Subject: Spot welding robot for our body lines

Hello,

We build welding lines for car body plants and fit bought robots into them. We need a floor-mounted six-axis spot welding robot arm, complete with its gun and all lines to the gun. We would take 400 a year, at about 32,000 euros each, without cabinets.

It must carry 165 kg with the load's centre up to 250 mm ahead of the tool flange and 200 mm off its axis. Reach is 2.66 m, from the base axis to the wrist centre. We need 100°/s on the three main axes, 150°/s on the wrist axes, and ±0.15 mm repeatability. Stations stand all round the robot, so there may be no dead sector. The gun must turn half a turn either way with its lines on.

The gun needs 2.7 kN at the tips, a 70 mm opening and a 160 mm throat, with 16 mm caps to ISO 5821. The tool flange is ISO 9409-1-125-6-M10, because some customers fit their own guns.

Our riser plates are 800 x 700 mm and take M20 anchors; only the plugs may overhang. Our hoist allows 1,400 kg, gun included. The hall has spatter, dust and splashing water, so IP54, at 0 to 45 °C. ISO 10218-1 applies: an overrun of a main axis must be caught mechanically, and the arm must hold when power fails.

Our cabinets supply 400 V servo power and 550 V, 1 kHz weld power through size 24 B plugs. There is air at 6 bar, and cooling water in 14 mm hoses with 2 bar between feed and return.

We understand that you have machining, grinding, gear cutting, sheet metal and welding in house, and foundries, forges, moulders, extruders, heat treaters and coaters nearby.

Regards,
Purchasing, line building

The designer's answer:

**What 165 kg does at full reach**

- The load weighs 165 × 9.81 = 1.62 kN. The flange lies 225 mm from the J5 axis, so the load's centre is √(475² + 200²) = 515 mm from it: 0.83 kN m on J5, and on J4 with the wrist bent. Our gun, about 100 kg with its centre an estimated 0.8 m from the J5 axis, gives 0.79. J6 sees 1.62 × 0.2 = 0.32 kN m.
- J3: 1.62 × (1.20 + 0.515) = 2.8 kN m, plus an estimated 1.1 for the arm's own weight beyond the elbow: 3.9 kN m.
- J2, with the lower arm 80° forward: 1.62 × (1.14 + 1.20 + 0.515) = 4.6 kN m. The links, estimated at 420 kg and 1.2 m out, add 4.9. Total 9.5 kN m. With the lower arm 60° back and the load stretched out behind the base, it is about 4.3 + 4.7 = 9.0 kN m.

**Decisions**

1. **A plain serial arm, with the J3 motor at the elbow.** The alternative is a parallel link driven from the shoulder. At full reach the two arms stand at 155°, so a 300 mm crank in line with the forearm would load its rod with 3.9 / (0.3 × sin 25°) = 31 kN, through two more bearings. The serial elbow works from 10° to 182°. The shoulder stands 320 mm ahead of J1, the lower arm is 1,160 long, and the forearm is 1,160 long and offset by 300.

2. **A gas balancer on J2.** Without it J2 must hold 9.5 kN m, twice what the motor gives. A 30 kN gas unit has a lever of 244 mm with the arm 80° forward, so it takes 7.3 kN m and leaves 2.2. Behind the base the lever is shorter: the worst angle, 50° back, leaves 4.1 for the load + 4.3 for the links − 30 × 0.142 = 4.1 kN m. A 24 kN unit would leave 5.0 there, above J2's rated 4.6. The 50 mm pivot pins see 30,000 × 48 / 12,270 = 117 MPa. These sums take the force as steady, but gas pushes less as it expands. From 80° forward to 50° back the unit grows 149 mm longer, and there it must still give (4.1 + 4.3 − 4.6) / 0.142 = 27 kN. As drawn, its gas room grows from 485 to 777 cm³, so it gives 19 kN at best and leaves 5.7 kN m. It needs at least 2,600 cm³ at 80° forward, to be worked out with its maker.

3. **Two motor sizes, three of each, on cycloidal reducers.** Fewer variants serve the price. The reducers' preloaded angular-contact bearings are also the joints' main bearings, which helps repeatability. Motor torque × ratio × 0.85, or the reducer's rating if lower, gives:

| Axis | Holding need, kN m | Rated, kN m | Speed, °/s |
|---|---|---|---|
| J1 | none on a level floor | 4.25 | 125 |
| J2 | 4.1, load behind, balancer at 30 kN | 4.6 | 115 |
| J3 | 3.9 | 4.4 | 121 |
| J4 | 0.83 | 0.975 | 180 |
| J5 | 0.83 | 1.0 | 173 |
| J6 | 0.32 | 0.6 | 260 |

   For J2 that is 35 N m × 156 × 0.85. The speeds follow from 3,000 rpm at the motor. With power off, J2's brake holds 72 N m × 156 = 11 kN m.

4. **Wrist motors behind the elbow.** In the wrist, three motors of 8.5 kg would load J2 with 25.5 × 9.81 × 2.34 = 0.59 kN m, nearly twice as much as behind the elbow, and bodies 118 mm square would swell a 150 mm forearm. Instead a 42 × 9 tube drives J5, and a 20 mm shaft inside it drives J6. The J4 reducer is the forearm's only bearing: the load tilts it with 1.62 × 1.36 = 2.2 kN m, and forearm and wrist with about 0.5, against 4.4 rated.

5. **A swinging stop for J1.** A fixed stop 30 mm wide and a 40 mm pin at 268 mm radius would block 70 / 268 rad = 15° of the circle. So the turret's pin pushes a lever over to either side, against a pad with a mild steel tube behind it. In a full-speed overrun the tube upsets by about 23 mm at 210 kN, which absorbs 4.8 kJ; pad and friction take about 0.5. Load and links bring at least ½ × (165 × 3.18² + 420 × 1.52²) × 2.18² = 6.3 kJ. The motor's rotor adds to that, and so does its push if the drive stays on, so the tube needs a thicker wall and stronger steel, and pin, lever and block must be worked out for its higher force. The tube is then renewed. J2 and J3 meet buffers 3° past their limits. On J2, load and links bring ½ × (165 × 2.86² + 420 × 1.2²) × 2.01² = 3.9 kJ; even crushed flat, a 50 × 20 mm buffer would need about 100 MPa on average, more than polyurethane bears. On J3 the load alone brings 1.1 kJ. Both need stops with more stroke, and lugs and ledges worked out for their force.

6. **Cast links, iron below the elbow and aluminium above.** The base is cast iron; the turret and lower arm are ductile iron, for strength. From the elbow outward, weight counts fully against J2, so these links are A356. At 400 a year sand patterns pay and die-casting tools don't. Welded links would need jigs and stress relief, and then the same machining. The castings get draft, a few millimetres of stock on machined faces, and cored hollows.

7. **Lines outside the arm, and a drum round J4.** The J4 reducer's bore is 62 mm and the drive tube takes 42, so a 43 mm bundle can't pass. It lies as a U in a two-part drum instead, one leg clamped to each part. The U rolls about 110° while J4 turns 210°, and neither leg changes its radius. Beyond the drum, a hose loop ends in a clamp on the gun's adapter, so no fitting takes its pull.

8. **An air-driven C-gun.** A servo gun needs a seventh drive; the price rules it out, since 6 bar air is there. An 80 mm cylinder gives π/4 × 80² × 0.6 = 3.0 kN. In a scissor gun with equal levers the pivot would carry twice that and need insulation against weld current. Here the cylinder pushes in line with the caps, and the insulated joints are bolted. The fixed electrode's 36 mm stem sees 3,016 × 58 / 4,550 = 38 MPa.

9. **A sealed connector box behind the base.** It carries the three sockets, has gaskets under lid and panel, and a rubber block that seals each lead toward the base. Water enters through the base's side wall, away from the electrics.

**How it is made**

- Links: sand cast, then milled; A356 links heat treated. The wide reducer seats that centre an input gear or mitre gear are ground.
- Spur gears: 16MnCr5, hobbed, case hardened, ground. Mitre gears: milled gap by gap, with straight teeth.
- Shafts, cartridges, flange: turned 42CrMo4 or C45; the J6 shaft is ground shafting.
- Drums, sheet covers, rails: laser cut, then rolled or bent where needed.
- Gun: aluminium frame, copper and brass conductors, laminate insulation.
- Bought: motors, reducers, balancer, bearings, seals, cylinder, valve, transformer, connectors.

**Building and servicing it**

1. Anchor the base; fit the J1 ring with its reducer, then the J1 stop and the box.
2. Lower the turret; fit the J1 motor, the J2 reducer and the J2 motor.
3. Hang the lower arm, pin in the balancer, fit the J3 reducer, elbow and J3 motor.
4. Screw the forearm to the J4 reducer on the bench and mount both; add the drums.
5. Fit the wrist with its shafts, setting the mitre gears with graded rings.
6. Fit the rear gears, motor plate and wrist motors.
7. Fit the clamps and lines, then the gun.

In service, both halves of the rear drum come off and the front drum slides forward to open the loop. Pull dowels bring a changed gun back to its place. Each gear room has grease plugs.

**Check against the brief**

- 165 kg at the stated offset: met on J1 and J3 to J6; the wrist's own weight adds only an estimated 0.03 kN m on J4 and J5. Missed on J2 as drawn: with the load stretched out behind the base, holding takes 5.7 kN m of 4.6 rated. It needs a balancer that gives at least 27 kN at 50° back; to be tested. Link masses are estimates.
- Reach 2.66 m: met. At J2's 80° limit the wrist centre reaches 0.320 + 1.142 + 1.198 = 2.660 m. A forearm of 1,145 would miss by 14 mm, though its links in line add up to 2.664 m.
- Speeds: met as top speeds, 115°/s and 173°/s at the slowest; coupling between wrist axes costs under 3%. Lifting the full load at 100°/s takes up to 4.1 × 1.75 = 7.2 kW on J2, behind the base with the balancer at 30 kN, and 3.9 × 1.75 = 6.8 kW on J3, above the motor's rated 5.5 kW. At 150°/s J4 and J5 take up to 0.83 × 2.62 = 2.2 kW, above their motors' 1.8 kW. So these speeds under full load are for short moves only; to be tested.
- No dead sector: met, ±180°.
- Gun half a turn either way: met, J4 ±210°, J6 ±205°. The life of the lines is to be tested.
- Repeatability: to be tested; there are no encoders on the outputs.
- Gun: opening and throat met, 80 mm and 188 mm. Force: 3.0 kN before friction and pressure losses, against 2.7; to be tested, and if it falls short the cylinder must be wider.
- Caps, flange, plugs, air and water connections: met. Water flow: 12 l/min at 2 bar isn't shown; the pressure drop has to be worked out, then tested.
- Riser plate: missed. The base itself takes 715 × 590 mm, but with the connector box it is 880 mm long, so 80 mm of the box and the air regulator behind it overhang as well as the plugs. Is that allowed? If not, box and panel must shrink to 800 − 715 = 85 mm deep, the regulator must move to the base's side, the backup board, now 90 mm deep, must become narrower, and the bends of the leads have to be worked out. The base's 22 mm holes take M20 anchors; does their pattern suit your plates? The pull on the four drawn is still to be calculated.
- Mass: met on an estimate of 1,080 kg; 20% more would still pass. To be weighed.
- Holding when power fails: met; J2's brake holds 11 kN m against 9.5 even without the balancer, and each other brake is rated for more than twice its axis's load.
- ISO 10218-1: missed on J1, whose stop absorbs 4.8 + 0.5 = 5.3 kJ of at least 6.3, and on J2, whose buffers can't take 3.9 kJ; J3's aren't shown to take theirs. The rest is to be tested.
- IP54, temperature range: to be tested. Servo motors are usually rated at 40 °C, so their maker must confirm the torque at 45 °C.
- Price: not costed. Two motor sizes, sand castings, straight mitre teeth and the air gun serve it.

**Weak spots that stay open**

- The turret's root is estimated at 125 to 150 MPa. With J2's peak torque reversed at every move it comes close to the iron's fatigue limit, so the first turret needs an endurance run. The elbow housing's neck is estimated at 0.8 of its own limit. A crack in either could drop the arm, so both need thicker sections before that run, worked out for the margin usual with castings, the turret's with the balancer at 30 kN; this adds mass, at the elbow also on J2.
- The J1 stop needs a crash test.
- Straight mitre teeth are louder and wear sooner than spiral ones.
- The forearm and connector box castings may hold a small void; the first ones are to be cut open.
- Plain copper tapers are soft and will wear with shank changes, so shank, holder and tip block need chromium copper.

The model that follows doesn't have these changes yet. We release no robot before the turret, elbow neck, balancer and the stops of J1 to J3 are changed. The connector box waits for your answer.

design.py (build123d, millimetres) builds the pieces and their assembly, and ends with product, the parts list, where each made piece names the folder of its shop programs. Its other words: bodies: what moves as one, the first standing still; joins: how the copies of a body hold; joints: a tree, each at 0 in the pose drawn; stops: copies that meet at the end of a range; loops: pins that close a linkage; couples: gears, screws, belts and cables; followers: pushed along until they touch; cables: drawn only; order: each copy with the way it comes from, and how far; show: about six seconds of the product at work; stands: false if it is held, hung or bolted down; mounted: what a wall, door or bench holds; pushed: stays until it is moved on; yearly: how many are made in a year; spec: the ratings, loads, sizes and flows of such a product; drives: what moves each axis; tools: tool points with their payload. Part 1 of 6:

FILE: design.py
"""Six-axis spot welding robot, 165 kg payload, 2.66 m reach, with dress pack and pneumatic C-gun."""

import math
from dataclasses import dataclass, replace
from functools import cache
from types import SimpleNamespace as Sizes

from build123d import *


# ---------------------------------------------------------------- axes and pose
SHOULDER_X, SHOULDER_Z = 320, 650  # J2 from the J1 axis and from the floor
ARM_LENGTH, ELBOW_OFFSET, FOREARM_LENGTH, FLANGE_X = 1160, 300, 1160, 225
SWING, LEAN, RISE, TILT = 14, 34.5, 25.5, 25.5  # J1; lower arm back from upright; forearm above level; J5 down
J1_LIMIT, J2_BACK, J2_FORWARD, J4_LIMIT, J5_LIMIT, J6_LIMIT = 180, 60, 80, 210, 120, 205
ELBOW_SHUT, ELBOW_OPEN = 10, 182  # between the two arms
OVERRUN = 3  # J2 and J3 meet a buffer so far past each of the controller's limits, J1 about half as far

# ---------------------------------------------------------------- shop standards
DRAFT, STOCK, LEAD, EDGE_BREAK = 1.5, 4, 1, 0.3  # sand draft, machining stock, lead-in chamfer, chamfer on cut edges that a hand meets
TALL_DRAFT, TALL_STOCK = 1.1, 5.8  # on tall faces that are machined: their draft, and their stock at the parting
SLIP, WIDE_SLIP, GROUND_SLIP = 0.08, 0.12, 0.03  # off a pilot; off one of 100 or more; off the ground pilot of a bought unit
PRESS, RUN, GRIP = 0.04, 0.05, 0.02  # on a pressed pin; play of a running fit; on a pressed bearing ring or a bought m6 pin
WASHERS = {8: (8.4, 18, 2), 10: (10.5, 20, 2), 12: (13, 24, 2.5), 16: (17, 30, 3)}  # under heads that bear on soft metal: ISO 7089, 300 HV; M8 conical, DIN 6796, drawn pressed flat
THICK_WASHERS = {8: (8.4, 21, 4), 12: (13, 30, 6)}  # DIN 7349, on insulating collars
G_HALF, G_EIGHTH, PORT_BORE = 20.955, 9.728, 4.5  # ISO 228 G1/2 and G1/8, and the drilling behind the latter
PITCH = {3: 0.5, 4: 0.7, 5: 0.8, 6: 1, 8: 1.25, G_EIGHTH: 0.907, 10: 1.5, 12: 1.75, 14: 1.5, 16: 2, G_HALF: 1.814}  # M14 x 1.5 takes the grease plugs
CLEARANCE = {3: 3.4, 4: 4.5, 5: 5.5, 6: 6.6, 8: 9, 10: 11, 12: 13.5, 16: 17.5}
COUNTERBORE = {4: 8.5, 5: 9.5, 6: 11, 8: 15, 10: 18, 12: 20, 16: 30}
CAP_HEAD = {3: (5.5, 2.5), 4: (7, 3), 5: (8.5, 4), 6: (10, 5), 8: (13, 6), 10: (16, 8), 12: (18, 10), 16: (24, 14)}  # ISO 4762: head, key
BACKLASH = 0.12
DIAMOND_LAND, DIAMOND_WAIST = 0.2, 0.7  # of a diamond pin's diameter: with SLIP off its head, the hole may lie 0.2 nearer or further
DIAMOND_LEAD, STEPPED_SHANK = 0.5, 8  # under a through hole, a diamond pin of 6 has a thicker shank, which the plate keeps in
HOSE_D, UNION_SHANK, WATER_SHANK = 14, 16, 40  # the water mains; the threaded lengths of the unions

# ---------------------------------------------------------------- base
FOOT_HEIGHT, FOOT_SEAT, BASE_TOP, BASE_FRONT, BASE_REAR, HOOD_TOP = 40, 38, 190, 280, -390, 228
FOOT_HALF = [(276, 150, 6), (325, 175, 15), (325, 295, 45), (85, 295, 4), (75, 285, 4), (-120, 285, 4), (-130, 295, 4), (-325, 295, 45)]
ANCHORS = [(sx * 240, sy * 262) for sx in (-1, 1) for sy in (-1, 1)]
SPARE_ANCHORS = [(sx * 275, sy * 195) for sx in (-1, 1) for sy in (-1, 1)]
ANCHOR_HOLE, ANCHOR_SEAT = 22, 44  # for M20 floor anchors
BASE_RADIUS, BASE_WALL, BASE_PILOT, DUCT_HALF = 273, 17, 456, 152
FRONT_WINDOW, REAR_WINDOW, WINDOW_ENDS = (-95, 95, 55, 130, 20), (-90, 90, 55, 148, 20), (232, -360)
BOX_REAR, BOX_HALF, BOX_BOTTOM, BOX_TOP, BOX_FLOOR = -555, 165, 8, 222, 18
BOX_WINDOW, BOX_WALL, BOX_ROOM = (-125, 125, 42, 186, 15), 22, (BOX_REAR + 14, BASE_REAR - 14, 9 - BOX_HALF, BOX_HALF - 9, 32)
PANEL, SOCKET_PANEL = 3, 4  # covers and lids; the panel that is tapped for the sockets
GASKET, GASKET_SQUEEZED, EARTH_AT, EARTH_SEAT = 2, 1.6, (-490, 110), 15
BOARD_SIZE, BOARD_X, BOARD_POST, CELL_AT = (90, 140, 1.6), -462, 10, (-12, -42)
BRAKE_PLUGS = [(22, 54 - 10 * k) for k in range(6)]
BOARD_HOLES = [(sx * 39, sy * 64) for sx in (-1, 1) for sy in (-1, 1)]
SOCKET_YS, SOCKET_Z, SOCKET_CUTOUT = (92, 36, -20), 114, (-18, 18, -56, 56, 3)  # Han 24 B bulkhead housings: motors, signals, weld primary
AIR_UNION, DUMP_GLAND = (-72, 154), (-72, 100)
WATER_X, WATER_ZS, DRAIN, DUCT_ROOM = -340, (130, 80), (12, -348, 14), 124  # water goes in and out through the base's far wall, clear of the electrics
TRANSIT, TRANSIT_SQUEEZE = 12, 0.3  # the rubber block that seals the box from the base
TRANSIT_HOLES = [(y, z) for z in (128, 102, 76) for y in range(-65, 66, 26)]
TRANSIT_LEADS = [12, 12, 12, 10, 10, 10, *[7] * 6, 11, 11, 11, 7, 8, 5]  # motors, encoders, weld cores, gun signals, air, zone switch
REGULATOR_AT = (-112, 168)

# ---------------------------------------------------------------- J1 and turret
RING_FLOOR, RING_SEAT, RING_FLANGE, RING_BAND, RING_TOP = 170, 200, 220, 258, 310
RING_BOLT_CIRCLE, RING_BOLTS, NOTCH_WIDTH, RING_PILOT = 516, 16, 32, BASE_PILOT - 0.2
RING_SEAL = (440, 470, 15)
TUBE_D, TUBE_BORE, TUBE_TOP, TUBE_RING_Z = 100, 90, 398, 178
TURRET_FACE, TURRET_SEAT, TURRET_RIM, TURRET_DOME, TURRET_RADIUS = 315, 360, 367, 392, 280
J1_MOTOR_Z, J1_MODULE, J1_PINION_TEETH, J1_GEAR_TEETH, J1_GEAR_Z, J1_GEAR_WIDTH, J1_GEAR_BORE = 445, 3, 30, 110, 340, 28, 120
J1_MOTOR_X = -J1_MODULE * (J1_PINION_TEETH + J1_GEAR_TEETH) / 2
UPRIGHT = [(SHOULDER_X, SHOULDER_Z, 215), (-30, 490, -160), (140, 345, 28), (455, 395, 78), (715, 500, -198)]  # circles that its outline runs round
FOOT_ROOM = [(250, 382, 60), (305, 382, 10), (325, 345, 10), (490, 345, 30), (495, 500, 12), (400, 452, 60), (250, 448, 60), (185, 470, 28), (185, 395, 28)]
BUTTRESS_ROOM = (255, 520, 330, 445, 50)  # the buttress is hollow only within this, and solid at its root
PLINTH, PLINTH_TOP = [(66, 0), (71, -120, 70), (205, -120, 60), (240, 0), (235, 138, 70), (71, 138, 70)], 416  # slopes at 45 degrees from the dome up into the upright
UPRIGHT_NEAR, UPRIGHT_FAR, J2_FACE_Y, J2_MOTOR_Y = -66, 88, 48, 100
LOW_PIVOT, HIGH_PIVOT_X, PIVOT_SEAT, BALANCER_Y = (350, 387), 740, -202, -250
PIN_D, PIN_DEPTH, EYE_D, EYE_WIDTH = 50, 55, 120, 76
CAP_CROWN = (90, 6)  # the raised middle of a pivot cap: diameter, height
DOGS, DOG_SIZE, DOG_Z = [(146, -282), (-295, -150)], (100, 54, 18), 332  # x and seat y of each; they reach 10 below the turret
SWITCH_GAP, SWITCH_WIDTH, SWITCH_BAY = 4, 30, (-326, -298, 100, 144, 10)  # its lead drops into that bay of the base
# In an overrun of J1 the turret's pin drives the lever against a pad, which takes a slow bump, and then upsets the mild steel tube behind it:
# 23 mm at about 210 kN, which with pad and friction is 5.3 kJ; the stretched arm at full speed brings at least 6.3. The tube is then renewed.
STOP_PIN, STOP_PIN_X, STOP_BOSS = (40, 265, 372), 268, 68  # under the turret: diameter, lower and upper end
STOP_BLOCK, STOP_PIVOT_X, STOP_FLOOR, STOP_TOP = (-21, 77, -122, 122, 10), -368, 264, 298  # the dogs pass 7 over it
STOP_LEVER, STOP_SWING, STOP_CRUSHED = Sizes(length=119, width=30, high=STOP_TOP - STOP_FLOOR, boss=42, bore=20.25), 25, 43  # its swing to the pad, and to the block's flank
STOP_BOLT = Sizes(d=20, long=30, thread=(16, 22), head=(30, 14), sunk=10)  # ISO 7379; its shoulder is sunk in the block, and its head in the lever
CRUSH_TUBE, CRUSH_X, CRUSH_BAY, STOP_PAD = Sizes(d=35, wall=7, long=45), 79, 52, 6  # its place along the thrown lever, and its room to swell
J2_BUFFER, J2_BUFFER_Y, J2_PAD_Z, J2_PAD_X, J2_REAR_SEAT = (50, 20), -104, -196, 158, (176, 446)
TURRET_LUG, LIFT_EYES, EYE_SEAT = (340, 432, 800, 880, 8), [(-165, -185), (-165, 185)], 34
J1_ZERO, J2_ZERO, J3_ZERO, J3_ZERO_ANGLE = (257, 101.25), (414, 858), (185, -372), 45  # a pin of 8 goes through both links with the turret ahead, the arm upright and the elbow at that angle
GUIDE_FOOT_Y, GUIDE_SLANT, BRACKET = -275, 40, 6

# ---------------------------------------------------------------- lower arm: x along it, z to its rear
# x, half width, outer face, inner face, outer and inner edge radius
ARM_ROWS = [(0, 195, -200, -72, 14, 8), (170, 178, -200, -72, 22, 14), (300, 166, -200, -72, 32, 22), (460, 153, -200, -72, 40, 28), (620, 138, -208, -76, 42, 30),
            (765, 115, -245, -86, 42, 30), (910, 99, -252, -92, 40, 25), (1000, 114, -252, -96, 34, 18), (1080, 146, -250, -96, 26, 10), (ARM_LENGTH, 162, -250, -96, 22, 6)]
ARM_CORE_ROWS = [(70, 176, -187, -85, 12, 10), (300, 153, -187, -85, 20, 12), (460, 140, -187, -85, 28, 16), (620, 124, -187, -90, 24, 18), (810, 95, -190, -102, 14, 16),
                 (890, 86, -236, -105, 28, 14), (1000, 99, -238, -109, 22, 10), (1070, 127, -237, -109, 16, 10)]
ARM_PARTING, HUB_FACE, HUB_SEAT, J3_FACE_Y, LENS_FLOOR = -130, -200, -75, -198, -232
HUB_BOLT_CIRCLE, HUB_BOLT_ANGLES = 335, [11.25 * k for k in (*range(-15, -9), *range(-6, 7), *range(10, 16))]
LENS_ANGLES, LENS = (60, 180, 300), [(232, 0), (140, 131)]  # each pocket is where two circles overlap: diameter, centre
CORE_PRINT, CORE_THROAT, CORE_PLUG_D = 57, 64, 70
CORE_HOLES = {400: -82, 900: -102}  # x of each, and y of the shoulder that its plug seats on
GATE_LAND = (-214, -192, -42, 42, 10.5)  # where the gate is milled off
BUMPER, BUMPER_X, BUMPER_Z = (38, 34), 943, -98
HUB_SLOT, HUB_SLOT_FLOOR = (-123.75, -112.5), -194
RAIL_XS, RAIL_POSTS, EAR_FACE, EAR_BACK, RAIL_Y, RAIL_THICK = (320, 904), [(320, 200), (850, 122)], -148, -114, -304, 6
SLEEVE_Z, HARNESS_Z, HARNESS_XS = 102, 30, (378, 828)
BIG_CLAMP, SMALL_CLAMP = Sizes(radius=50, width=36, span=132, bore=86, liner=58), Sizes(radius=26, width=26, span=84, bore=44, liner=36)
BAND, BAND_FOOT = 2, 10

# ---------------------------------------------------------------- elbow and forearm: x along the forearm
WEB = [(0, -ELBOW_OFFSET, 183), (150, -232, 185)]
WEB_NEAR, WEB_FLOOR, WEB_FAR, WEB_TOP, WEB_RIM_END, J3_SEAT = -80, -28, 70, -182, -70, -63
J3_ROOM_END = 36  # of the grease room
FAR_POCKET = [(112, -460, 8), (200, -460, 8), (200, -382, 8), (272, -345, 60), (306, -272, 8), (292, -262, 6), (292, -206, 12), (152, -208, 10), (208, -306, 150)]
# From the J3 hub to the gear case the neck is a box, cored from the gear room: it flares into the case on both sides, and its round throat runs out in the motor plate's seat
NECK_THROAT, NECK_NEAR, WEB_EDGE = [(134, -60, 20), (105, -122, -20)], -62, 10
NECK_OUTLINE = [(60, -185, 40), (130, -250, 22), (190, -230, -34), (212, -174, 18), (190, -60, 18), *NECK_THROAT]
NECK_FLARE = [(WEB_FAR + 3, -110, 30), (190, -64), (-190, -64), (NECK_NEAR, -114, 36)]
NECK_ROOM, NECK_WALL = [(152, -70, 14), (152, -144, 30), (116, -170, 12), (142, -190, 16), (216, -182, 16), (210, -70, 14)], 28
WEB_BOSS, STOP_LUG_ROOT, STOP_LUG_Y = (64, 218, -232), (188, -76, 19), -152
J3_STOP = [(-48, -36, 8), (0, -29, 30), (64, -29, 4), (64, 4, 4), (20, 27, 4), (-20, 27, 8)]  # the block at the open end of J3; its foot reaches back beside the buffer
J3_STOP_FOOT, J3_STOP_FACE, J3_BUFFER_Y, J3_STOP_PLACE, J3_STOP_SLANT = -80, -153, -128, (-103, 0, -124), 24
J3_EAR = (-140, -10, -214, -118, 12)  # cast on the elbow housing to carry that block
ELBOW_LUG_XS, ELBOW_LUG_TOP, ELBOW_PAD = (192, 232), 194, (34, 152, -62)
PLATE_REAR, PLATE_FRONT, GEAR_ROOM_END, J4_SEAT, J4_FACE = 103, 123, 210, 290, 375
GEARBOX = [(-152, -92, 20), (0, -113, 60), (152, -92, 20), (152, 44, 20), (8, 177, 20), (-117, 172, 20), (-152, 44, 40)]
WRIST_MODULE, PINION_TEETH, J4_GEAR_TEETH, SHAFT_GEAR_TEETH, CROSS_GEAR_TEETH = 2, 36, 80, 52, 59
WRIST_MOTOR_ANGLES = {4: 115, 5: 197, 6: -17}  # round the forearm, from its far side
WRIST_GEAR_TEETH = {4: J4_GEAR_TEETH, 5: SHAFT_GEAR_TEETH, 6: SHAFT_GEAR_TEETH}
GEAR_PLANES = {4: (176, 194), 5: (148, 163), 6: (125, 139.5)}
PLATE_LAND, PLATE_DOWELS, PINION_HOLE, SCREW_RELIEF = (-200, 200, -116, 200), [(-134, 47), (76, 98)], 82, 42
FOREARM_D, FOREARM_WALL, FOREARM_FLANGE, CUFF_D, CUFF_X, FOREARM_END = 150, 12, 22, 194, 845, 980
COLLAR_RADIUS, GAUGE_PAD_X, TILT_PAD_X, CUFF_PAD_X = 115, 821, 138, 869
DRUM_SHEET, DRUM_SEAT, DRUM_SCREW_X, DRUM_SCREW_ANGLES = 2, 255, 276, (-20, 25, 70, 110, 155, 200)
STRAP, STRAP_ARC, STRAP_HOLE, STRAP_THICK = (488, 512), 22, 5, 6  # joins the halves of the rear drum: along it, degrees round it, degrees to each screw
DRUM_BAY = (665, 140, 220)  # the front drum is cut back on its near side: from there, between these angles
REAR_DRUM, FRONT_DRUM = Sizes(radius=161, start=262, end=540), Sizes(radius=175, start=530, end=735)
DRUM_PLAY = 0.2  # all round its seat
DRUM_SEAT_RADIUS = REAR_DRUM.radius - DRUM_PLAY
DRUM_WALL_X, DRUM_WALL_BORE = 640, 198
DRUM_SEAM, DRUM_INLET = 0.2, (-25, 400, 64)  # the inlet for the weld lines: angle, place, diameter
# In the drums the lines lie as a U, one leg clamped to each drum. The U rolls 110 degrees for J4's 210, and both legs keep their radius.
LOOP_ENDS, LOOP_BEND = [(-65, DRUM_INLET[1]), (-130, 564)], -245  # angle and place of the rear and the front clamp; the angle at which the U begins
LOOP_D, LOOP_CLAMP = 43, Sizes(bore=42, width=20, stand=29, sag=0.1)  # its flat boss stands off the curved sheet by the sag
GLAND_CIRCLE, GLAND_ANGLES, HOSE_ANGLE, HOSE_HOLE, BEAD = 290, (75, 95, -70, -90), -10, 52, 0.7
JUNCTION_X, JUNCTION_Y, JUNCTION_ZS = 280, 205, (-130, -190, -250)
ELBOW_CLAMP, ELBOW_SMALL_CLAMP, DRESS_SEAT = (-250, -69), (-188, -132), -42

# ---------------------------------------------------------------- wrist: from the wrist centre
WRIST_FACE = FOREARM_END - FOREARM_LENGTH
WRIST_FLANGE, NECK_D, BARREL_D, BARREL_HALF, WRIST_BORE, CARTRIDGE_FLANGE = 14, 112, 148, 70, 86, 120
NECK_COLLAR, NECK_LUG = (152, -139), (18, -149, 57, 64)  # diameter and front face; diameter, x, y and z
MITRE_MODULE = 3
BIG_MITRE = Sizes(teeth=26, face=13, bore=35, seat=53, back=74, hub=64, recess=50, ring=43)
SMALL_MITRE = Sizes(teeth=18, face=11, bore=20, seat=22, back=44, hub=32, recess=0, ring=25)
SETTING_RING = 2  # behind each mitre gear, chosen in steps of 0.02 to set its contact and backlash
CROSS_X = WRIST_MODULE * CROSS_GEAR_TEETH
CROSS_BORE, CROSS_FLANGE, CROSS_FLOOR, CROSS_GEAR_WIDTH = 62, 92, 106, 20
CHEEK_INNER, NEAR_CHEEK, FAR_CHEEK, COVER_D, COVER_FACE, GEAR_COVER = 73, -100, 139, 226, -140, 8
COVER_SPOT, COVER_CROWN = (22, 86, 30), (172, 2)  # a spot face on the wrist cover: diameter, place; its raised middle: diameter, height
FAR_OUTLINE, GEAR_CAVITY = [(0, 0, 84), (CROSS_X, 0, 82)], [(0, 0, 66), (CROSS_X, 0, 66)]
J5_FACE_Y, J6_SEAT, J6_FACE, NOSE_D = -66, 165, 209, 172
NOSE_PLUG, NOSE_BOSS = (122, 30, 74), 26  # inlet under the nose on its far side, outlet above on its near side
NOSE_RIB = (153, 161, -92, -70, 2)
SHAFT_D, SHAFT_TUBE, THRUST = 20, (42, 24), 4
NEEDLE_SPAN = 90  # between the two needle bearings that carry the J6 shaft's overhung mitre gear
SEAL_TRACK = (174, 194)  # along the J5 shaft, hardened and ground for the neck's seal to DIN 3760
J5_GEAR_HUB, J6_GEAR_BOSS = 25, 4  # between two circlips; behind the teeth
END_FLOAT, END_SHIM = 0.06, 0.5  # of the J6 shaft in the J5 shaft, and the shim that is chosen to leave it
TAIL_FLOAT = 1  # of the J5 shaft to each side of its tail bearing: the forearm grows more than it does
TOOL_CIRCLE, TOOL_PILOT, TOOL_DOWEL, TOOL_FLANGE_D = 125, 80, 10, 160  # ISO 9409-1-125-6-M10: recess H7, pin hole H7, rim h8

# ---------------------------------------------------------------- gun: x from the wrist centre
ADAPTER, ADAPTER_FRONT = (-80, 80, -92, 106, 22), 250
GUN_CLAMP_PLACE = (160, 10)  # the last clamp of the dress pack, on the far side of the adapter
GUN_HALF, SIDE_PLATE, ARM_HALF, INSULATION = 58, 15, 25, 3
YOKE_THICK = GUN_HALF - ARM_HALF - INSULATION
BAR_ZS, BAR_HEIGHT, BAR_END, BAR_SCREW_X = (76, -56), 54, 415, 392
BAR_HALF, BAR_LEAD = GUN_HALF - 0.1, 2  # the side plates slide on over a chamfer, with play that their screws take up
BAR_OUTLINE = [(ADAPTER_FRONT, -BAR_HEIGHT / 2), (BAR_END, -BAR_HEIGHT / 2, 22), (BAR_END, BAR_HEIGHT / 2, 22), (ADAPTER_FRONT, BAR_HEIGHT / 2)]
SIDE_OUTLINE = [(336, 103, 4), (336, 45, 4), (525, 34, 20), (525, -16, 20), (340, -30, 4), (345, -83, 4), (405, -83, 8), (425, -58, 12), (854, -48, 8), (884, -13, 8), (876, 48, 8),
                (828, 82, 8), (425, 80, 12), (403, 103, 8)]
TRANSFORMER, TRANSFORMER_HOLES = (495, 722, -152, 44), [(592, 26), (682, 26)]
TRANSFORMER_PORTS = (-94, -76)
TONGUE_HOLES, BLOCK_HOLE = [(748, 20), (856, 19), (805, -29)], (800, 64)
YOKE_OUTLINE = [(726, 45, 4), (726, -146, 85), (1076, -146, 4), (1076, -33, 4), (886, 8, 20), (868, 45, 4)]
YOKE_HOLES = [(x, z) for x in (972, 1056) for z in (-54, -121)]
YOKE_PINS, FISH_PINS, SIDE_PINS, BAR_PIN_X = [(972, -87.5), (1056, -87.5)], [(1265, -40), (1322, -40)], [(744, 36), (850, -1)], 358
DOWEL_BUSH = (10, 15)  # insulates each pin of the fixed arm
MANIFOLD, GALLERIES, BRANCH_ZS = (50, 44, 46), (-12, 12), (10, 22, 36)  # feed and return, each with a branch to either electrode and to the transformer
ELECTRODE_Z, GUIDE_ROD_Z, ROD_D, GUIDE_ROD_D, GUIDE_ROD_LENGTH = 156, 88, 25, 20, 170
GUIDE_BLOCK, GUIDE_TONGUE, GUIDE_PLATE = (700, 840, 46, 228), (730, 874, -48), 15
TONGUE_CORNER = 45  # rounded away from the shunt
CYLINDER_REAR, CYLINDER_SQUARE, CYLINDER_BORE, GUN_OPENING, GUN_GAP = 437, 95, 80, 70, 10
GUIDE_FACE, CYLINDER_PILOT, BUS_HALF = (1 - GUN_HALF, GUN_HALF - 1, GUIDE_BLOCK[2] + 1, GUIDE_BLOCK[3] + 2, 3), 45, 22
CROSSHEAD, HEAD_FACE, CONDUCTOR, CONDUCTOR_FACE = (941, 961), (-32, 32, 68, 214, 6), (964, 988), (-28, 28, 34, 208, 4)
HOLDER_D, HOLDER_END, SHANK_LENGTH, SHANK_SPIGOT, CAP_LENGTH, WATER_WAY = 34, 1120, 33, (17.8, 18), 20, 7.5  # the shank's taper: ISO 1089, 1:10
WATER_TUBE, TUBE_SEAT, TUBE_REACH, TUBE_ROOTS = (5, 4), 5.1, SHANK_LENGTH + 7, (53, 34)  # out of the holder, to 3 short of the cap's floor; and into each holder
HOLDER_PORTS = (1062, 1088)
TIP_X = HOLDER_END + 2 * (SHANK_LENGTH + CAP_LENGTH) + GUN_GAP
TIP_SIZE, POST_TOP, STEM, SLIT = (44, 44, 74), 98, (36, 45), (2, 49)
STEM_ROOT = 2  # radius
FIXED_ARM = [(945, -140, 3), (1290, -140, 6), (1340, -88, 6), (1340, -32, 3), (945, -32, 3)]
POST = [(1228, -32, 3), (1340, -32, 3), (1340, 22, 3), (1302, 22, 9), (1302, POST_TOP, 3), (1228, POST_TOP, 8)]
FISH_PLATE, FISH_THICK, FISH_HOLE = (1242, 1342, -76, 24, 3), 12, 12.5  # close holes: the screws are tightened with the gun shut, and bear in shear
FISH_HOLES = [(x, z) for x in (1265, 1322) for z in (-12, -56)]
BUS_BAR = [(728, -140), (728, -152), (855, -152, 9), (870, -162, 6), (1050, -162, 8), (1050, -140)]
SHUNT_LUG, GUIDE_COLLAR, CLIP_STAND = 8, 8, 17

# ---------------------------------------------------------------- bought units
BIG_KEY, PINION_KEY = Sizes(b=10, h=8, long=50, sunk=5, slot=50), Sizes(b=6, h=6, long=32, sunk=3.5, slot=32)  # DIN 6885 A
SHAFT_KEY, TUBE_KEY = Sizes(b=6, h=6, long=18, sunk=3.5, slot=24), Sizes(b=6, h=6, long=14, sunk=3.5, slot=20)  # DIN 6885 B, bearing on their whole length; the tube's wall takes no deeper key
BIG_MOTOR = Sizes(name="Main motor", square=180, flange=20, pilot=114.3, circle=200, screw=12, screw_length=40, body=160, stack=165, rotor=115, brake=(140, 220), encoder=(110, 280),
                  shaft=35, shoulder=12, tip=79, end_screw=12, key=BIG_KEY, bearing=(40, 80, 18), seal=(40, 55, 7), kg=23)
SMALL_MOTOR = Sizes(name="Wrist motor", square=130, flange=12, pilot=110, circle=145, screw=8, screw_length=25, body=118, stack=125, rotor=78, brake=(98, 175), encoder=(76, 220),
                    shaft=22, shoulder=8, tip=55, end_screw=8, key=PINION_KEY, bearing=(25, 52, 15), seal=(25, 40, 7), kg=8.5)
# At its rated torque each motor has about 15 kPa of shear in its air gap: 35 N m on 115 x 115, 11.5 N m on 78 x 81.
MOTOR_WALL, AIR_GAP, ROTOR_ROOM, WINDING_HEAD = 4, 1, 3, 8  # round the stator; round the rotor; from its core to each bearing; past the core
# Along each reducer from the face of its carrier: the case, its flange and the root of its spigot.
REDUCERS = {
    1: Sizes(carrier=320, body=370, rim=440, case=(12, 127), flange=(75, 115), spigot=115, hole=130, recess=None, section=14, ratio=39, kg=88, rated=4400),
    2: Sizes(carrier=270, body=310, rim=365, case=(23, 148), flange=(88, 123), spigot=123, hole=56, recess=None, section=12, ratio=156, kg=57, rated=4900),
    3: Sizes(carrier=235, body=275, rim=335, case=(15, 153), flange=(105, 135), spigot=135, hole=56, recess=None, section=12, ratio=148, kg=52, rated=4400),
    4: Sizes(carrier=205, body=235, rim=280, case=(12, 105), flange=(65, 85), spigot=85, hole=62, recess=(140, 6), section=11, ratio=45, kg=23, rated=1250),
    5: Sizes(carrier=132, body=166, rim=198, case=(8, 61), flange=(34, 50), spigot=34, hole=44, recess=(68, 10), section=8, ratio=72, kg=9, rated=1000),
    6: Sizes(carrier=112, body=140, rim=NOSE_D, case=(4, 54), flange=(30, 44), spigot=44, hole=28, recess=(40, 4), section=7, ratio=47, kg=6, rated=600),
}
J4_TILT_RATING = 4400  # N m that its main bearings bear in running, and twice that in an emergency stop
GREASE_WAYS = {1: (95, 0), 2: (102, 66)}  # through the carrier, in line with a plug; on J3 the grease leaves by the carrier's bore
CASE_OUTPUTS = (2, 5)  # here the carrier stands and the case turns
PIVOT_BEARING, CROSS_BEARING, NECK_BEARING, TAIL_BEARING, CHEEK_BEARING = (50, 80, 40), (20, 37, 9), (35, 62, 14), (35, 55, 10), (100, 125, 13)
J4_GEAR_BORE = TAIL_BEARING[1] - GRIP
CHEEK_SEAT, CHEEK_BORE = CHEEK_INNER + 12, CHEEK_BEARING[1] - 2 * PRESS  # the aluminium still grips the steel ring at 80 C
CHEEK_RING = Sizes(groove=128.2, slot=2.7, thick=2.5, wide=4.5, land=125.2, y=CHEEK_SEAT + CHEEK_BEARING[2])  # snap ring SB 125, which shuts the bearing in
NEEDLE_BEARING, BIG_SEAL, NECK_SEAL = (20, 26, 10), (100, 120, 12), (40, 62, 7)
ROD_BUSH, GUIDE_BUSH = (ROD_D, 32, 30), (GUIDE_ROD_D, 28, 30)
O_RING_CORD, O_RING_GROOVE = 2, 3.2  # the groove's floor is so much under the spigot's diameter
PIN_CLIP, GEAR_CLIP = (47, 2, 5), (33, 1.5, 4)  # DIN 471 for 50 and 35: groove, thickness, width


# ---------------------------------------------------------------- frames of the links
def facing(way, x=0, y=0, z=0):
    """A place whose own z points along way."""
    sign = -1 if way[0] == "-" else 1
    return Location(Plane((x, y, z), (0, 1, 0) if way[1] == "x" else (1, 0, 0), tuple(sign * (way[1] == a) for a in "xyz")))


def polar(radius, angle):
    return radius * math.cos(math.radians(angle)), radius * math.sin(math.radians(angle))


def circle_of(at, d, angles, start=0):
    angles = [360 * k / angles for k in range(angles)] if isinstance(angles, int) else angles
    return [at * Pos(*polar(d / 2, start + a)) for a in angles]


def spots(at, points):
    return [at * Pos(*p) for p in points]


def pair(at, span):
    return spots(at, [(-span / 2, 0), (span / 2, 0)])


def corners(u, v):
    return [(su * u, sv * v) for su in (-1, 1) for sv in (-1, 1)]


def up(z):
    return Pos(0, 0, z)


def turn(angle):
    return Rot(0, 0, angle)


def in_mesh(toward, wheel_teeth, teeth):
    """The turn of a pinion that lies at the angle toward from a wheel with a tooth on its own x."""
    return turn(toward + 180 + (toward * wheel_teeth / 360 - 0.5) * 360 / teeth)


def arm_at(lean):
    return Pos(SHOULDER_X, 0, SHOULDER_Z) * Rot(0, -90 - lean, 0)


def arm_from_elbow(angle):
    """The lower arm in the forearm's frame, with that angle between the two."""
    return up(-ELBOW_OFFSET) * Rot(0, 180 + angle, 0) * Pos(-ARM_LENGTH, 0)


def side_view(frame, *points):
    """Points (x, z[, radius]) of a frame that is turned about y."""
    return [(p.X, p.Z, *rest) for x, z, *rest in points for p in [(frame * Pos(x, 0, z)).position]]


OVER = Rot(180, 0, 0)
BASE, TURRET = turn(-SWING), Location()
ARM = arm_at(LEAN)
ELBOW = ARM * Pos(ARM_LENGTH, 0, 0)
FORE = Pos(ELBOW.position) * Rot(0, -RISE, 0) * up(ELBOW_OFFSET)
WRIST = FORE * Pos(FOREARM_LENGTH, 0, 0)
HAND = WRIST * Rot(0, TILT, 0)

CARRIER_AT = {1: BASE * up(RING_SEAT), 2: facing("-y", SHOULDER_X, J2_FACE_Y, SHOULDER_Z), 3: ELBOW * facing("+y", y=J3_FACE_Y),
              4: FORE * facing("-x", J4_FACE), 5: WRIST * facing("-y", y=J5_FACE_Y), 6: HAND * facing("-x", J6_FACE)}
CASE_AT = {**CARRIER_AT, 1: up(RING_SEAT), 2: ARM * facing("-y", y=J2_FACE_Y), 3: FORE * facing("+y", 0, J3_FACE_Y, -ELBOW_OFFSET), 5: HAND * facing("-y", y=J5_FACE_Y)}
WRIST_MOTORS = {j: polar(WRIST_MODULE * (PINION_TEETH + WRIST_GEAR_TEETH[j]) / 2, a) for j, a in WRIST_MOTOR_ANGLES.items()}
MOTOR_SEAT = {1: Pos(J1_MOTOR_X, 0, J1_MOTOR_Z) * OVER, 2: facing("-y", SHOULDER_X, J2_MOTOR_Y, SHOULDER_Z), 3: FORE * facing("-y", 0, WEB_FAR, -ELBOW_OFFSET),
              **{j: FORE * facing("+x", PLATE_REAR, *at) for j, at in WRIST_MOTORS.items()}}
MOTOR_AT = {j: MOTOR_SEAT[j] * turn(a) for j, a in {1: 180, 2: 0, 3: 180, 4: 0, 5: 180, 6: 0}.items()}  # turned for their plugs
ROTOR_AT = {**MOTOR_SEAT, 1: MOTOR_SEAT[1] * in_mesh(180, J1_GEAR_TEETH, J1_PINION_TEETH),
            **{j: MOTOR_SEAT[j] * in_mesh(a, WRIST_GEAR_TEETH[j], PINION_TEETH) for j, a in WRIST_MOTOR_ANGLES.items()}}
GEAR_AT = {1: up(J1_GEAR_Z), **{j: FORE * facing("+x", plane[0]) for j, plane in GEAR_PLANES.items()}}
SHAFTS_AT = WRIST * facing("-x")  # mitre gears and their shafts have their origin at the cones' apex
J5_INPUT_AT, J6_INPUT_AT = WRIST * facing("-y") * turn(90), HAND * facing("+x", CROSS_X)
IDLER_AT, CROSS_AT = HAND * facing("+y") * turn(90 - TILT), HAND * facing("+y", CROSS_X) * turn(TILT - 90)
J6_INPUT_AT *= turn(-TILT)
SHAFT_END, TUBE_END = FOREARM_LENGTH - GEAR_PLANES[6][0] + J6_GEAR_BOSS, FOREARM_LENGTH - GEAR_PLANES[6][1] - THRUST - END_SHIM - END_FLOAT
LOW_EYE = facing("-y", LOW_PIVOT[0], BALANCER_Y, LOW_PIVOT[1])
HIGH_EYE = ARM * facing("-y", HIGH_PIVOT_X, BALANCER_Y)
BALANCER_LINE = LOW_EYE.position - HIGH_EYE.position
BARREL_AT, PLUNGER_AT = (Location(Plane(eye.position, BALANCER_LINE * way, (0, -1, 0))) for eye, way in ((HIGH_EYE, 1), (LOW_EYE, -1)))
PANEL_AT = BASE * facing("+x", BOX_REAR - SOCKET_PANEL - GASKET_SQUEEZED)
SOCKETS_AT = [PANEL_AT * Pos(y, SOCKET_Z) * OVER for y in SOCKET_YS]
BOARD_AT = BASE * Pos(BOARD_X, 0, BOX_FLOOR + BOARD_POST)
TRANSIT_AT = BASE * facing("+x", BASE_REAR - TRANSIT)
WATER_AT = [BASE * facing("+y", WATER_X, DUCT_HALF + 7, z) for z in WATER_ZS]
SWITCH_AT = BASE * Pos(-312, 138, HOOD_TOP)
SWITCH_LEAD = SWITCH_AT * Pos(0, -6)
STOP_AT = BASE * Pos(STOP_PIVOT_X, 0)
CRUSH_AT = [STOP_AT * turn(side * STOP_SWING) * Pos(CRUSH_X, 0) * turn(90 - 90 * side) * facing("+y", 0, STOP_LEVER.width / 2 + STOP_PAD, STOP_FLOOR + CRUSH_TUBE.d / 2) for side in (-1, 1)]
ARM_FORWARD, ARM_BACK = arm_at(-J2_FORWARD - OVERRUN), arm_at(J2_BACK + OVERRUN)
J2_SEATS = [ARM_FORWARD * Pos(J2_PAD_X, 0, J2_PAD_Z - J2_BUFFER[1]), Pos(J2_REAR_SEAT[0], 0, J2_REAR_SEAT[1])]
J3_STRIKE = arm_from_elbow(ELBOW_SHUT - OVERRUN) * Pos(BUMPER_X, 0, BUMPER_Z - BUMPER[1])
J3_STOP_AT = Pos(*J3_STOP_PLACE) * Rot(0, -J3_STOP_SLANT, 0)  # in the forearm's frame; x runs along the blow
DOGS_AT = [facing("-y", x, y, DOG_Z) for x, y in DOGS]
GUIDE_AT = Pos(0, GUIDE_FOOT_Y, TURRET_SEAT) * turn(90)
STAY_AT = Pos(0, -228, TURRET_SEAT) * turn(-90)
RAIL_AT = ARM * facing("-y", y=RAIL_Y)
DRESS_AT = FORE * facing("-y", y=DRESS_SEAT)
JUNCTION_AT = FORE * Location(Plane((JUNCTION_X + 48, WEB_FAR, 0), (-1, 0, 0), (0, 1, 0)))
COVER_AT, GEAR_COVER_AT = HAND * facing("-y", y=NEAR_CHEEK), HAND * facing("+y", y=FAR_CHEEK)
GUARD_AT = GEAR_COVER_AT * up(GEAR_COVER)
ALONG = FORE * facing("+x")
BARS_AT = [HAND * up(z) for z in BAR_ZS]
GUN_STAY_AT = HAND * facing("+x", ADAPTER_FRONT)
GUN_CLAMP = GUN_STAY_AT * Pos(*GUN_CLAMP_PLACE, RAIL_THICK) * turn(90)
ELECTRODE = HAND * facing("+x", z=ELECTRODE_Z)
TIP_AT = HAND * Pos(TIP_X + TIP_SIZE[0] / 2, 0, POST_TOP)
VALVE_AT = HAND * facing("+y", 637, GUN_HALF + SIDE_PLATE, 10)
MANIFOLD_AT = HAND * facing("+y", 490, GUN_HALF + SIDE_PLATE, 58)


# ---------------------------------------------------------------- bent sheet: straight lengths and the bends between them
@dataclass
class Folds:
    """A strip that starts along +x. lengths: its flat panels; bends: (angle, inner radius), positive upward."""

    thickness: float
    lengths: tuple
    bends: tuple

    def k(self, radius):
        return 0.38 if radius <= self.thickness else 0.43 if radius <= 3 * self.thickness else 0.5

    def allowance(self, n):
        angle, radius = self.bends[n]
        return math.radians(abs(angle)) * (radius + self.k(radius) * self.thickness)

    def start(self, n):
        """Where panel n begins in the flat."""
        return sum(self.lengths[:n]) + sum(self.allowance(i) for i in range(n))

    def end(self, n):
        return self.start(n) + self.lengths[n]

    def hinge(self, n):
        angle, radius = self.bends[n]
        return radius + self.thickness if angle > 0 else -radius

    def panel(self, n):
        """Where panel n begins on the bent piece."""
        at = Location()
        for i in range(n):
            at = at * Pos(self.lengths[i], 0, self.hinge(i)) * Rot(0, -self.bends[i][0], 0) * up(-self.hinge(i))
        return at


def band_folds(clamp):
    foot, leg = clamp.span / 2 + BAND_FOOT - clamp.radius - 2 * BAND, clamp.radius - 2 * BAND
    return Folds(BAND, (foot, leg, leg, foot), ((90, BAND), (-180, clamp.radius), (90, BAND)))


GUIDE_FOLDS = Folds(BRACKET, (32, 228, 119, 220), ((GUIDE_SLANT, BRACKET), (90 - GUIDE_SLANT, BRACKET), (-90, BRACKET)))
STAY_FOLDS = Folds(BRACKET, (114, 152), ((90, BRACKET),))
JUNCTION_FOLDS = Folds(BRACKET, (42, 156), ((90, BRACKET),))
RISER_CLAMP = GUIDE_AT * GUIDE_FOLDS.panel(3) * Pos(143, 88, BRACKET)
TURRET_CLAMP = STAY_AT * STAY_FOLDS.panel(1) * Pos(78, 124) * turn(-38) * OVER
BIG_CLAMPS = [RISER_CLAMP, TURRET_CLAMP, *(RAIL_AT * Pos(x, SLEEVE_Z, RAIL_THICK) * turn(90) for x in RAIL_XS), DRESS_AT * Pos(*ELBOW_CLAMP, RAIL_THICK)]
SMALL_CLAMPS = [*(RAIL_AT * Pos(x, HARNESS_Z, RAIL_THICK) * turn(90) for x in HARNESS_XS), DRESS_AT * Pos(*ELBOW_SMALL_CLAMP, RAIL_THICK), GUARD_AT * Pos(100, 46, RAIL_THICK) * turn(105),
                TURRET_CLAMP * up(-BRACKET) * turn(180) * OVER]
JUNCTIONS_AT = [FORE * facing("+x", JUNCTION_X, JUNCTION_Y, z) for z in JUNCTION_ZS]


# ---------------------------------------------------------------- screwed joints
@dataclass
class Screws:
    """A set of screws. Their places lie on the face of the tapped piece, z toward the heads, which bear at grip.

    Screws of the joints and the gun are class 12.9; all go in with thread locker, which also seals those that reach into grease.
    On the gun the M8 are tightened to 12 kN only, the holder's M10 to 20 kN, the M12 on insulating collars to 25 kN and the M16 to 80 kN,
    so that no washer presses more than 210 MPa on aluminium or brass, or 95 MPa on copper. A washer is part of the grip.
    """

    d: int
    length: int
    grip: float
    places: list
    kind: str = "Screw"
    washer: bool = False

    def at(self, *frames):
        return replace(self, places=[frame * p for frame in frames for p in self.places])


def washered(d, length, floor, places, kind="Black screw"):
    """Screws whose washers lie at floor."""
    return Screws(d, length, floor + WASHERS[d][2], places, kind, True)


def both_sides(y, points):
    return [HAND * facing(way, x, side * y, z) for way, side in (("-y", -1), ("+y", 1)) for x, z in points]


HERE, BLACK = Location(), "Black screw"
RING_SCREWS = Screws(12, 50, RING_FLANGE - BASE_TOP, circle_of(BASE * up(BASE_TOP), RING_BOLT_CIRCLE, RING_BOLTS))
FRONT_SCREWS = Screws(6, 12, PANEL, spots(BASE * facing("+x", BASE_FRONT, 0, 98), [*corners(118, 62), (0, -62), (0, 62)]))
BOX_SCREWS = Screws(8, 25, 12, spots(BASE * facing("-x", BASE_REAR, 0, 105), corners(108, 45)))
PANEL_SCREWS = Screws(6, 12, SOCKET_PANEL + GASKET_SQUEEZED, spots(BASE * facing("-x", BOX_REAR, 0, SOCKET_Z), [*corners(138, 84), *corners(46, 84), (138, 0), (-138, 0)]))
LID_SCREWS = Screws(5, 12, PANEL + GASKET_SQUEEZED, spots(BASE * Pos((BOX_REAR + BASE_REAR) / 2, 0, BOX_TOP), [*corners(69, 151), *corners(74.5, 75), (74.5, 0), (-74.5, 0)]))
SOCKET_SCREWS = Screws(4, 10, 5, spots(HERE, corners(16, 65)))
REGULATOR_SCREWS = Screws(4, 8, 3, pair(PANEL_AT * Pos(*REGULATOR_AT) * OVER * Pos(0, 14) * turn(90), 44))
BOARD_SCREWS = Screws(3, 16, BOARD_POST + BOARD_SIZE[2], spots(BOARD_AT * up(-BOARD_POST), BOARD_HOLES))
EARTH_SCREW = Screws(6, 10, 2.7, spots(BASE * up(BOX_FLOOR), [EARTH_AT]))
EARTH_LUGS = [EARTH_SCREW.places[0] * up(k) * turn(135 + 90 * k) for k in (0, 1)]
SWITCH_SCREWS = Screws(6, 16, 8, pair(SWITCH_AT * Pos(-40, 0), 24))
STOP_SCREWS = Screws(16, 45, 19, spots(STOP_AT * up(HOOD_TOP), [(x, side * y) for x, y in ((2, 62), (54, 22)) for side in (-1, 1)]))
STOP_PIVOT = Screws(*STOP_BOLT.thread, 0, [STOP_AT * up(STOP_FLOOR - STOP_BOLT.sunk)])
CRUSH_SCREW = Screws(6, 30, 23, [facing("+y", 0, CRUSH_TUBE.d / 2, CRUSH_TUBE.long - 9)])
TUBE_SCREWS = Screws(6, 16, 8, circle_of(BASE * up(RING_FLOOR) * OVER, 124, 4))
J1_GEAR_SCREWS = Screws(8, 30, 19, circle_of(GEAR_AT[1], 150, 6))
J4_GEAR_SCREWS = Screws(6, 30, 18, circle_of(ALONG * up(GEAR_PLANES[4][1]) * OVER, 78, 6))
DOG_SCREWS = Screws(10, 20, 8, pair(Pos(0, 5), 60))
GUIDE_SCREWS = Screws(8, 16, BRACKET, pair(GUIDE_AT * Pos(17, 0) * turn(90), 80), BLACK)
STAY_SCREWS = Screws(8, 16, BRACKET, spots(STAY_AT, [(22, 112), (22, 152)]), BLACK)
CAP_SCREWS = Screws(5, 16, 6, circle_of(up(EYE_WIDTH / 2), 102, 6))

CARRIER_SCREWS = {
    1: Screws(16, 55, RING_SEAT - RING_FLOOR, circle_of(CARRIER_AT[1] * OVER, 260, 12)),
    2: Screws(16, 55, 32, circle_of(CARRIER_AT[2] * OVER, 224, [q + a for q in range(0, 360, 90) for a in (-20, 0, 20)])),
    3: Screws(12, 55, J3_FACE_Y - LENS_FLOOR, circle_of(CARRIER_AT[3] * OVER, 204, [q + a for q in LENS_ANGLES for a in (-21, -7, 7, 21)])
              + circle_of(CARRIER_AT[3] * OVER, 152, [q + a for q in LENS_ANGLES for a in (-9, 9)])),
    4: Screws(10, 110, 90, circle_of(CARRIER_AT[4], 182, 12, 15)),
    5: Screws(10, 65, 46, circle_of(CARRIER_AT[5], 108, 12, 15)),
    6: Screws(8, 20, 7, circle_of(CARRIER_AT[6] * OVER, 99, 12, 15)),
}
THROUGH_BOLTED = (4, 5)  # these carriers are screwed to their links from behind
CASE_SCREWS = {
    1: Screws(16, 70, TURRET_SEAT - TURRET_FACE, circle_of(up(TURRET_FACE), 412, [side * a for side in (-1, 1) for a in range(50, 141, 15)])),
    2: Screws(12, 130, 108, circle_of(ARM * facing("-y", y=HUB_SEAT), HUB_BOLT_CIRCLE, HUB_BOLT_ANGLES)),
    3: Screws(12, 140, 119, circle_of(CASE_AT[3] * up(REDUCERS[3].spigot), 308, 16, 11.25), washer=True),
    4: Screws(10, 40, 20, circle_of(ALONG * up(J4_SEAT), 258, 12, 15)),
    5: Screws(6, 30, 16, circle_of(COVER_AT, 182, 24, 7.5)),
    6: Screws(6, 25, 14, circle_of(HAND * facing("+x", J6_SEAT), 156, 16, 11.25)),
}
MOTOR_SCREWS = {j: Screws(m.screw, m.screw_length, m.flange, circle_of(MOTOR_SEAT[j] * OVER, m.circle, 4, 45)) for j in MOTOR_SEAT for m in [BIG_MOTOR if j < 4 else SMALL_MOTOR]}
POST_SCREWS = Screws(10, 50, EAR_BACK - EAR_FACE, [ARM * facing("+y", x, EAR_FACE, z) for x, z in RAIL_POSTS])
RAIL_SCREWS = Screws(10, 20, RAIL_THICK, spots(RAIL_AT, RAIL_POSTS), BLACK)
PLATE_SCREWS = Screws(8, 25, 11, [FORE * facing("-x", PLATE_FRONT, *p) for p in ((0, -100), (-141, -58), (141, -58), (-124, 66), (-80, 162), (38, 128), (112, 56))])
DRESS_SCREWS = Screws(10, 25, RAIL_THICK, spots(DRESS_AT, [(-178, -192), (-200, -228)]), BLACK)
JUNCTION_SCREWS = Screws(8, 20, BRACKET, spots(JUNCTION_AT, [(20, -212), (20, -252)]), BLACK)
JUNCTION_EARTH = Screws(6, 10, 1.7, [JUNCTIONS_AT[2] * Pos(-56, 0, -BRACKET) * OVER])
JUNCTION_LUG = JUNCTION_EARTH.places[0]
DRUM_SCREWS = Screws(6, 12, DRUM_SHEET + DRUM_PLAY, [ALONG * turn(a) * facing("+x", DRUM_SEAT_RADIUS, 0, DRUM_SCREW_X) for a in DRUM_SCREW_ANGLES], BLACK)
STRAPS_AT = [ALONG * turn(a) for a in (-90, 90)]
STRAP_SCREWS = Screws(6, 8, DRUM_SHEET, [turn(a) * facing("+x", REAR_DRUM.radius, 0, sum(STRAP) / 2) for a in (-STRAP_HOLE, STRAP_HOLE)], BLACK)
LOOP_CLAMPS = [ALONG * turn(a) * facing("+x", drum.radius - LOOP_CLAMP.sag, 0, x) for drum, (a, x) in zip((REAR_DRUM, FRONT_DRUM), LOOP_ENDS)]
LOOP_SCREW = Screws(6, 8, DRUM_SHEET + LOOP_CLAMP.sag, [HERE], BLACK)
WALL_SCREWS = Screws(6, 12, PANEL, circle_of(ALONG * up(DRUM_WALL_X), 215, 4), BLACK)
WRIST_SCREWS = Screws(10, 40, WRIST_FLANGE + WASHERS[10][2], circle_of(ALONG * up(FOREARM_END), 174, [q + a for q in (0, 180) for a in (-21, -7, 7, 21, 77, 103)]), washer=True)  # the nose swings in between the last two
NECK_SCREWS = Screws(5, 20, 10, circle_of(SHAFTS_AT * up(-WRIST_FACE), 104, 4, 45))
TRUNNION_SCREWS = Screws(6, 30, 20, circle_of(WRIST * facing("+y", y=BARREL_HALF), 82, 6, 30))
CROSS_SCREWS = Screws(5, 12, 3, circle_of(HAND * facing("+y", CROSS_X, CROSS_FLOOR - 9), 77, (60, 120, 240, 300)))
COVER_SCREWS = Screws(5, 35, 25, circle_of(COVER_AT, 212, 6, 50))
GEAR_COVER_SCREWS = Screws(5, 12, 2.5, circle_of(GEAR_COVER_AT, 150, (90, 150, 210, 270)) + circle_of(GEAR_COVER_AT * Pos(CROSS_X, 0), 148, (-90, -30, 30, 90)))
GUARD_SCREWS = Screws(6, 25, GEAR_COVER + RAIL_THICK, pair(GEAR_COVER_AT * Pos(CROSS_X / 2, 0) * turn(90), 149), BLACK)
TOOL_SCREWS = washered(10, 30, 12, circle_of(HAND * facing("+x", FLANGE_X), TOOL_CIRCLE, 6, 30))
BAR_SCREWS = washered(12, 80, 54, pair(facing("+x", ADAPTER_FRONT, 0, 10), 28))
GUN_STAY_SCREWS = Screws(8, 20, RAIL_THICK, spots(GUN_STAY_AT, [(30, 14), (70, 14)]), BLACK)
SIDE_SCREWS = washered(16, 40, SIDE_PLATE, both_sides(GUN_HALF, [(BAR_SCREW_X, z) for z in BAR_ZS]))
TRANSFORMER_SCREWS = washered(12, 40, SIDE_PLATE, both_sides(GUN_HALF, TRANSFORMER_HOLES))
BLOCK_SCREWS = washered(12, 40, SIDE_PLATE, both_sides(GUN_HALF, [BLOCK_HOLE]))
TONGUE_SCREWS = washered(12, 70, GUN_HALF + SIDE_PLATE - ARM_HALF - INSULATION, both_sides(ARM_HALF + INSULATION, TONGUE_HOLES))
YOKE_SCREWS = Screws(12, 65, GUN_HALF - ARM_HALF + INSULATION + THICK_WASHERS[12][2], both_sides(ARM_HALF, YOKE_HOLES), BLACK)
FISH_SCREWS = washered(12, 35, FISH_THICK, both_sides(ARM_HALF, FISH_HOLES))
CYLINDER_SCREWS = washered(10, 60, 44, spots(ELECTRODE * up(GUIDE_BLOCK[0]), corners(36, 36)))  # ISO 15552, bore 80
GUIDE_PLATE_SCREWS = washered(8, 30, GUIDE_PLATE, spots(HAND * facing("+x", GUIDE_BLOCK[1], 0, 140), corners(44, 74)))
ROD_SCREWS = washered(10, 25, 7, [HAND * facing("+x", CROSSHEAD[0], 0, z) for z in (ELECTRODE_Z, GUIDE_ROD_Z)])
CONDUCTOR_SCREWS = Screws(8, 50, CONDUCTOR[1] - CROSSHEAD[1] + INSULATION + THICK_WASHERS[8][2], spots(ELECTRODE * up(CROSSHEAD[1]), corners(16, 37)), BLACK)
HOLDER_SCREW = washered(10, 25, 8, [ELECTRODE * up(CONDUCTOR[1] - 3) * OVER])
PINCH_SCREWS = washered(8, 50, ARM_HALF + SLIT[0] / 2, spots(HAND * facing("-y", y=SLIT[0] / 2), [(1287, 85), (1287, 60)]))
TERMINAL_SCREWS = washered(8, 30, BUS_BAR[0][1] - BUS_BAR[1][1], pair(HAND * facing("-z", 746, 0, BUS_BAR[0][1]) * turn(90), 22))
BUS_SCREWS = washered(8, 30, 11, pair(HAND * facing("-z", 1014, 0, BUS_BAR[0][1]), 30))
VALVE_SCREWS = Screws(5, 40, 30, pair(VALVE_AT * turn(90), 40), BLACK)
MANIFOLD_SCREWS = Screws(5, 55, MANIFOLD[2], pair(MANIFOLD_AT, 24), BLACK)
GREASE_PLUGS = {  # each gear room has an inlet and an outlet, the nose its own; on J1 to J3 they lie on opposite sides of the reducer, and J1 drains behind the front cover
    "ring": [BASE * Pos(*GREASE_WAYS[1], RING_FLOOR) * OVER], "turret": [Pos(0, 130, TURRET_DOME - 6)],
    "shoulder": [MOTOR_SEAT[2] * Pos(*GREASE_WAYS[2]) * OVER], "arm": circle_of(ARM * facing("-y", y=HUB_FACE + 5), 280, [-83]),
    "arm head": [ELBOW * facing("-y", -26, ARM_ROWS[-1][2] + 5, -12)], "elbow": circle_of(FORE * facing("+y", 0, WEB_FAR, -ELBOW_OFFSET), 224, [90]),
    "motor plate": [FORE * facing("-x", PLATE_REAR, *at) for at in ((45, 62), (0, -74))],
    "wrist cover": [COVER_AT * Pos(63, 31, NEAR_CHEEK - COVER_FACE)], "gear cover": [GUARD_AT * Pos(-28, 42)],
    "nose": [HAND * facing(way, NOSE_PLUG[0], -side * NOSE_PLUG[1], side * NOSE_PLUG[2]) for way, side in (("-z", -1), ("+z", 1))],
}
PLUG_HOLES = {piece: Screws(14, 12, 0, places) for piece, places in GREASE_PLUGS.items()}
BLEED_SCREW = Screws(5, 8, 0, [HAND * facing("-y", J6_FACE - 25, 0.5 - REDUCERS[6].body / 2)])  # taken out, it lets the old grease leave through the J6 reducer
WATER_PORTS = [Screws(G_EIGHTH, 6, 0, [ELECTRODE * facing("-y", 0, 2 - HOLDER_D / 2, x) for x in HOLDER_PORTS]),  # in through the tube, out round it
               Screws(G_EIGHTH, 6, 0, [TIP_AT * up(ELECTRODE_Z - POST_TOP) * at for at in (facing("+x", TIP_SIZE[0] / 2), facing("+y", 1, TIP_SIZE[1] / 2) * turn(180))])]
AIR_PORTS = Screws(G_EIGHTH, 6, 0, [ELECTRODE * facing("+y", 0, CYLINDER_SQUARE / 2, x) for x in (455, 641)])
VALVE_PORTS = replace(AIR_PORTS, places=spots(VALVE_AT * up(VALVE_SCREWS.grip), [(-18, 0), (18, 0), (0, 0)]))  # to shut the gun, to open it, and the supply
FLOW_CONTROL_AT = ELECTRODE * Pos(0, CYLINDER_SQUARE / 2 + 13, 530)
AIR_TUBE = (8.1, 6, 60)  # from the flow control to the rear port: diameter, drawn a tenth into the collets that grip it; bore; length
CLIP_STUD = Screws(5, 8, 0, [HAND * facing("-z", 1100, 16, FIXED_ARM[0][1])])
GUN_EARTH = replace(JUNCTION_EARTH, places=[HAND * facing("+y", 546, GUN_HALF + SIDE_PLATE, 8)])
GUN_LUG = GUN_EARTH.places[0] * up(0.7) * turn(180)
BUMPER_STUD = Screws(8, 10, 0, [ARM * facing("-z", BUMPER_X, ARM_PARTING, BUMPER_Z)])
BUFFER_STUDS = Screws(10, 12, 0, [at * Pos(0, J2_BUFFER_Y) * Rot(DRAFT, 0, 0) for at in J2_SEATS])  # square to the drafted ledges
J3_BUFFER_STUD = replace(BUFFER_STUDS, places=[FORE * J3_STOP_AT * facing("-x", y=J3_BUFFER_Y)])
J3_STOP_SCREWS = Screws(12, 65, DRESS_SEAT - J3_STOP_FOOT, pair(FORE * facing("-y", -120, DRESS_SEAT, -143) * turn(90), 24), BLACK)
# Threads for lifting eyes: the three on the turret carry the whole robot, folded
TURRET_EYES, LUG_EYE = Screws(16, 27, 0, spots(up(TURRET_SEAT), LIFT_EYES)), Screws(16, 27, 0, [Pos(372, -5, TURRET_LUG[3])])
ARM_EYES = Screws(16, 24, 0, [ARM * facing("-z", *at) for at in ((0, -110, -192), (ARM_LENGTH, -211, -158))])
ELBOW_EYE = Screws(12, 24, 0, [FORE * Pos(ELBOW_LUG_XS[1], -4, ELBOW_LUG_TOP)])
ARM_SPARE, ELBOW_SPARE = Screws(8, 10, 0, [ARM * facing("-y", 198, HUB_FACE - 1, -135)]), Screws(10, 14, 0, [FORE * facing("-y", ELBOW_PAD[1], -155, ELBOW_PAD[2])])  # for the user's brackets
CUFF_SPARES = Screws(6, 7, 0, [ALONG * turn(a) * facing("+x", CUFF_D / 2 + proud, 0, CUFF_PAD_X) for a, proud in ((180, 0.5), (140, 0))])
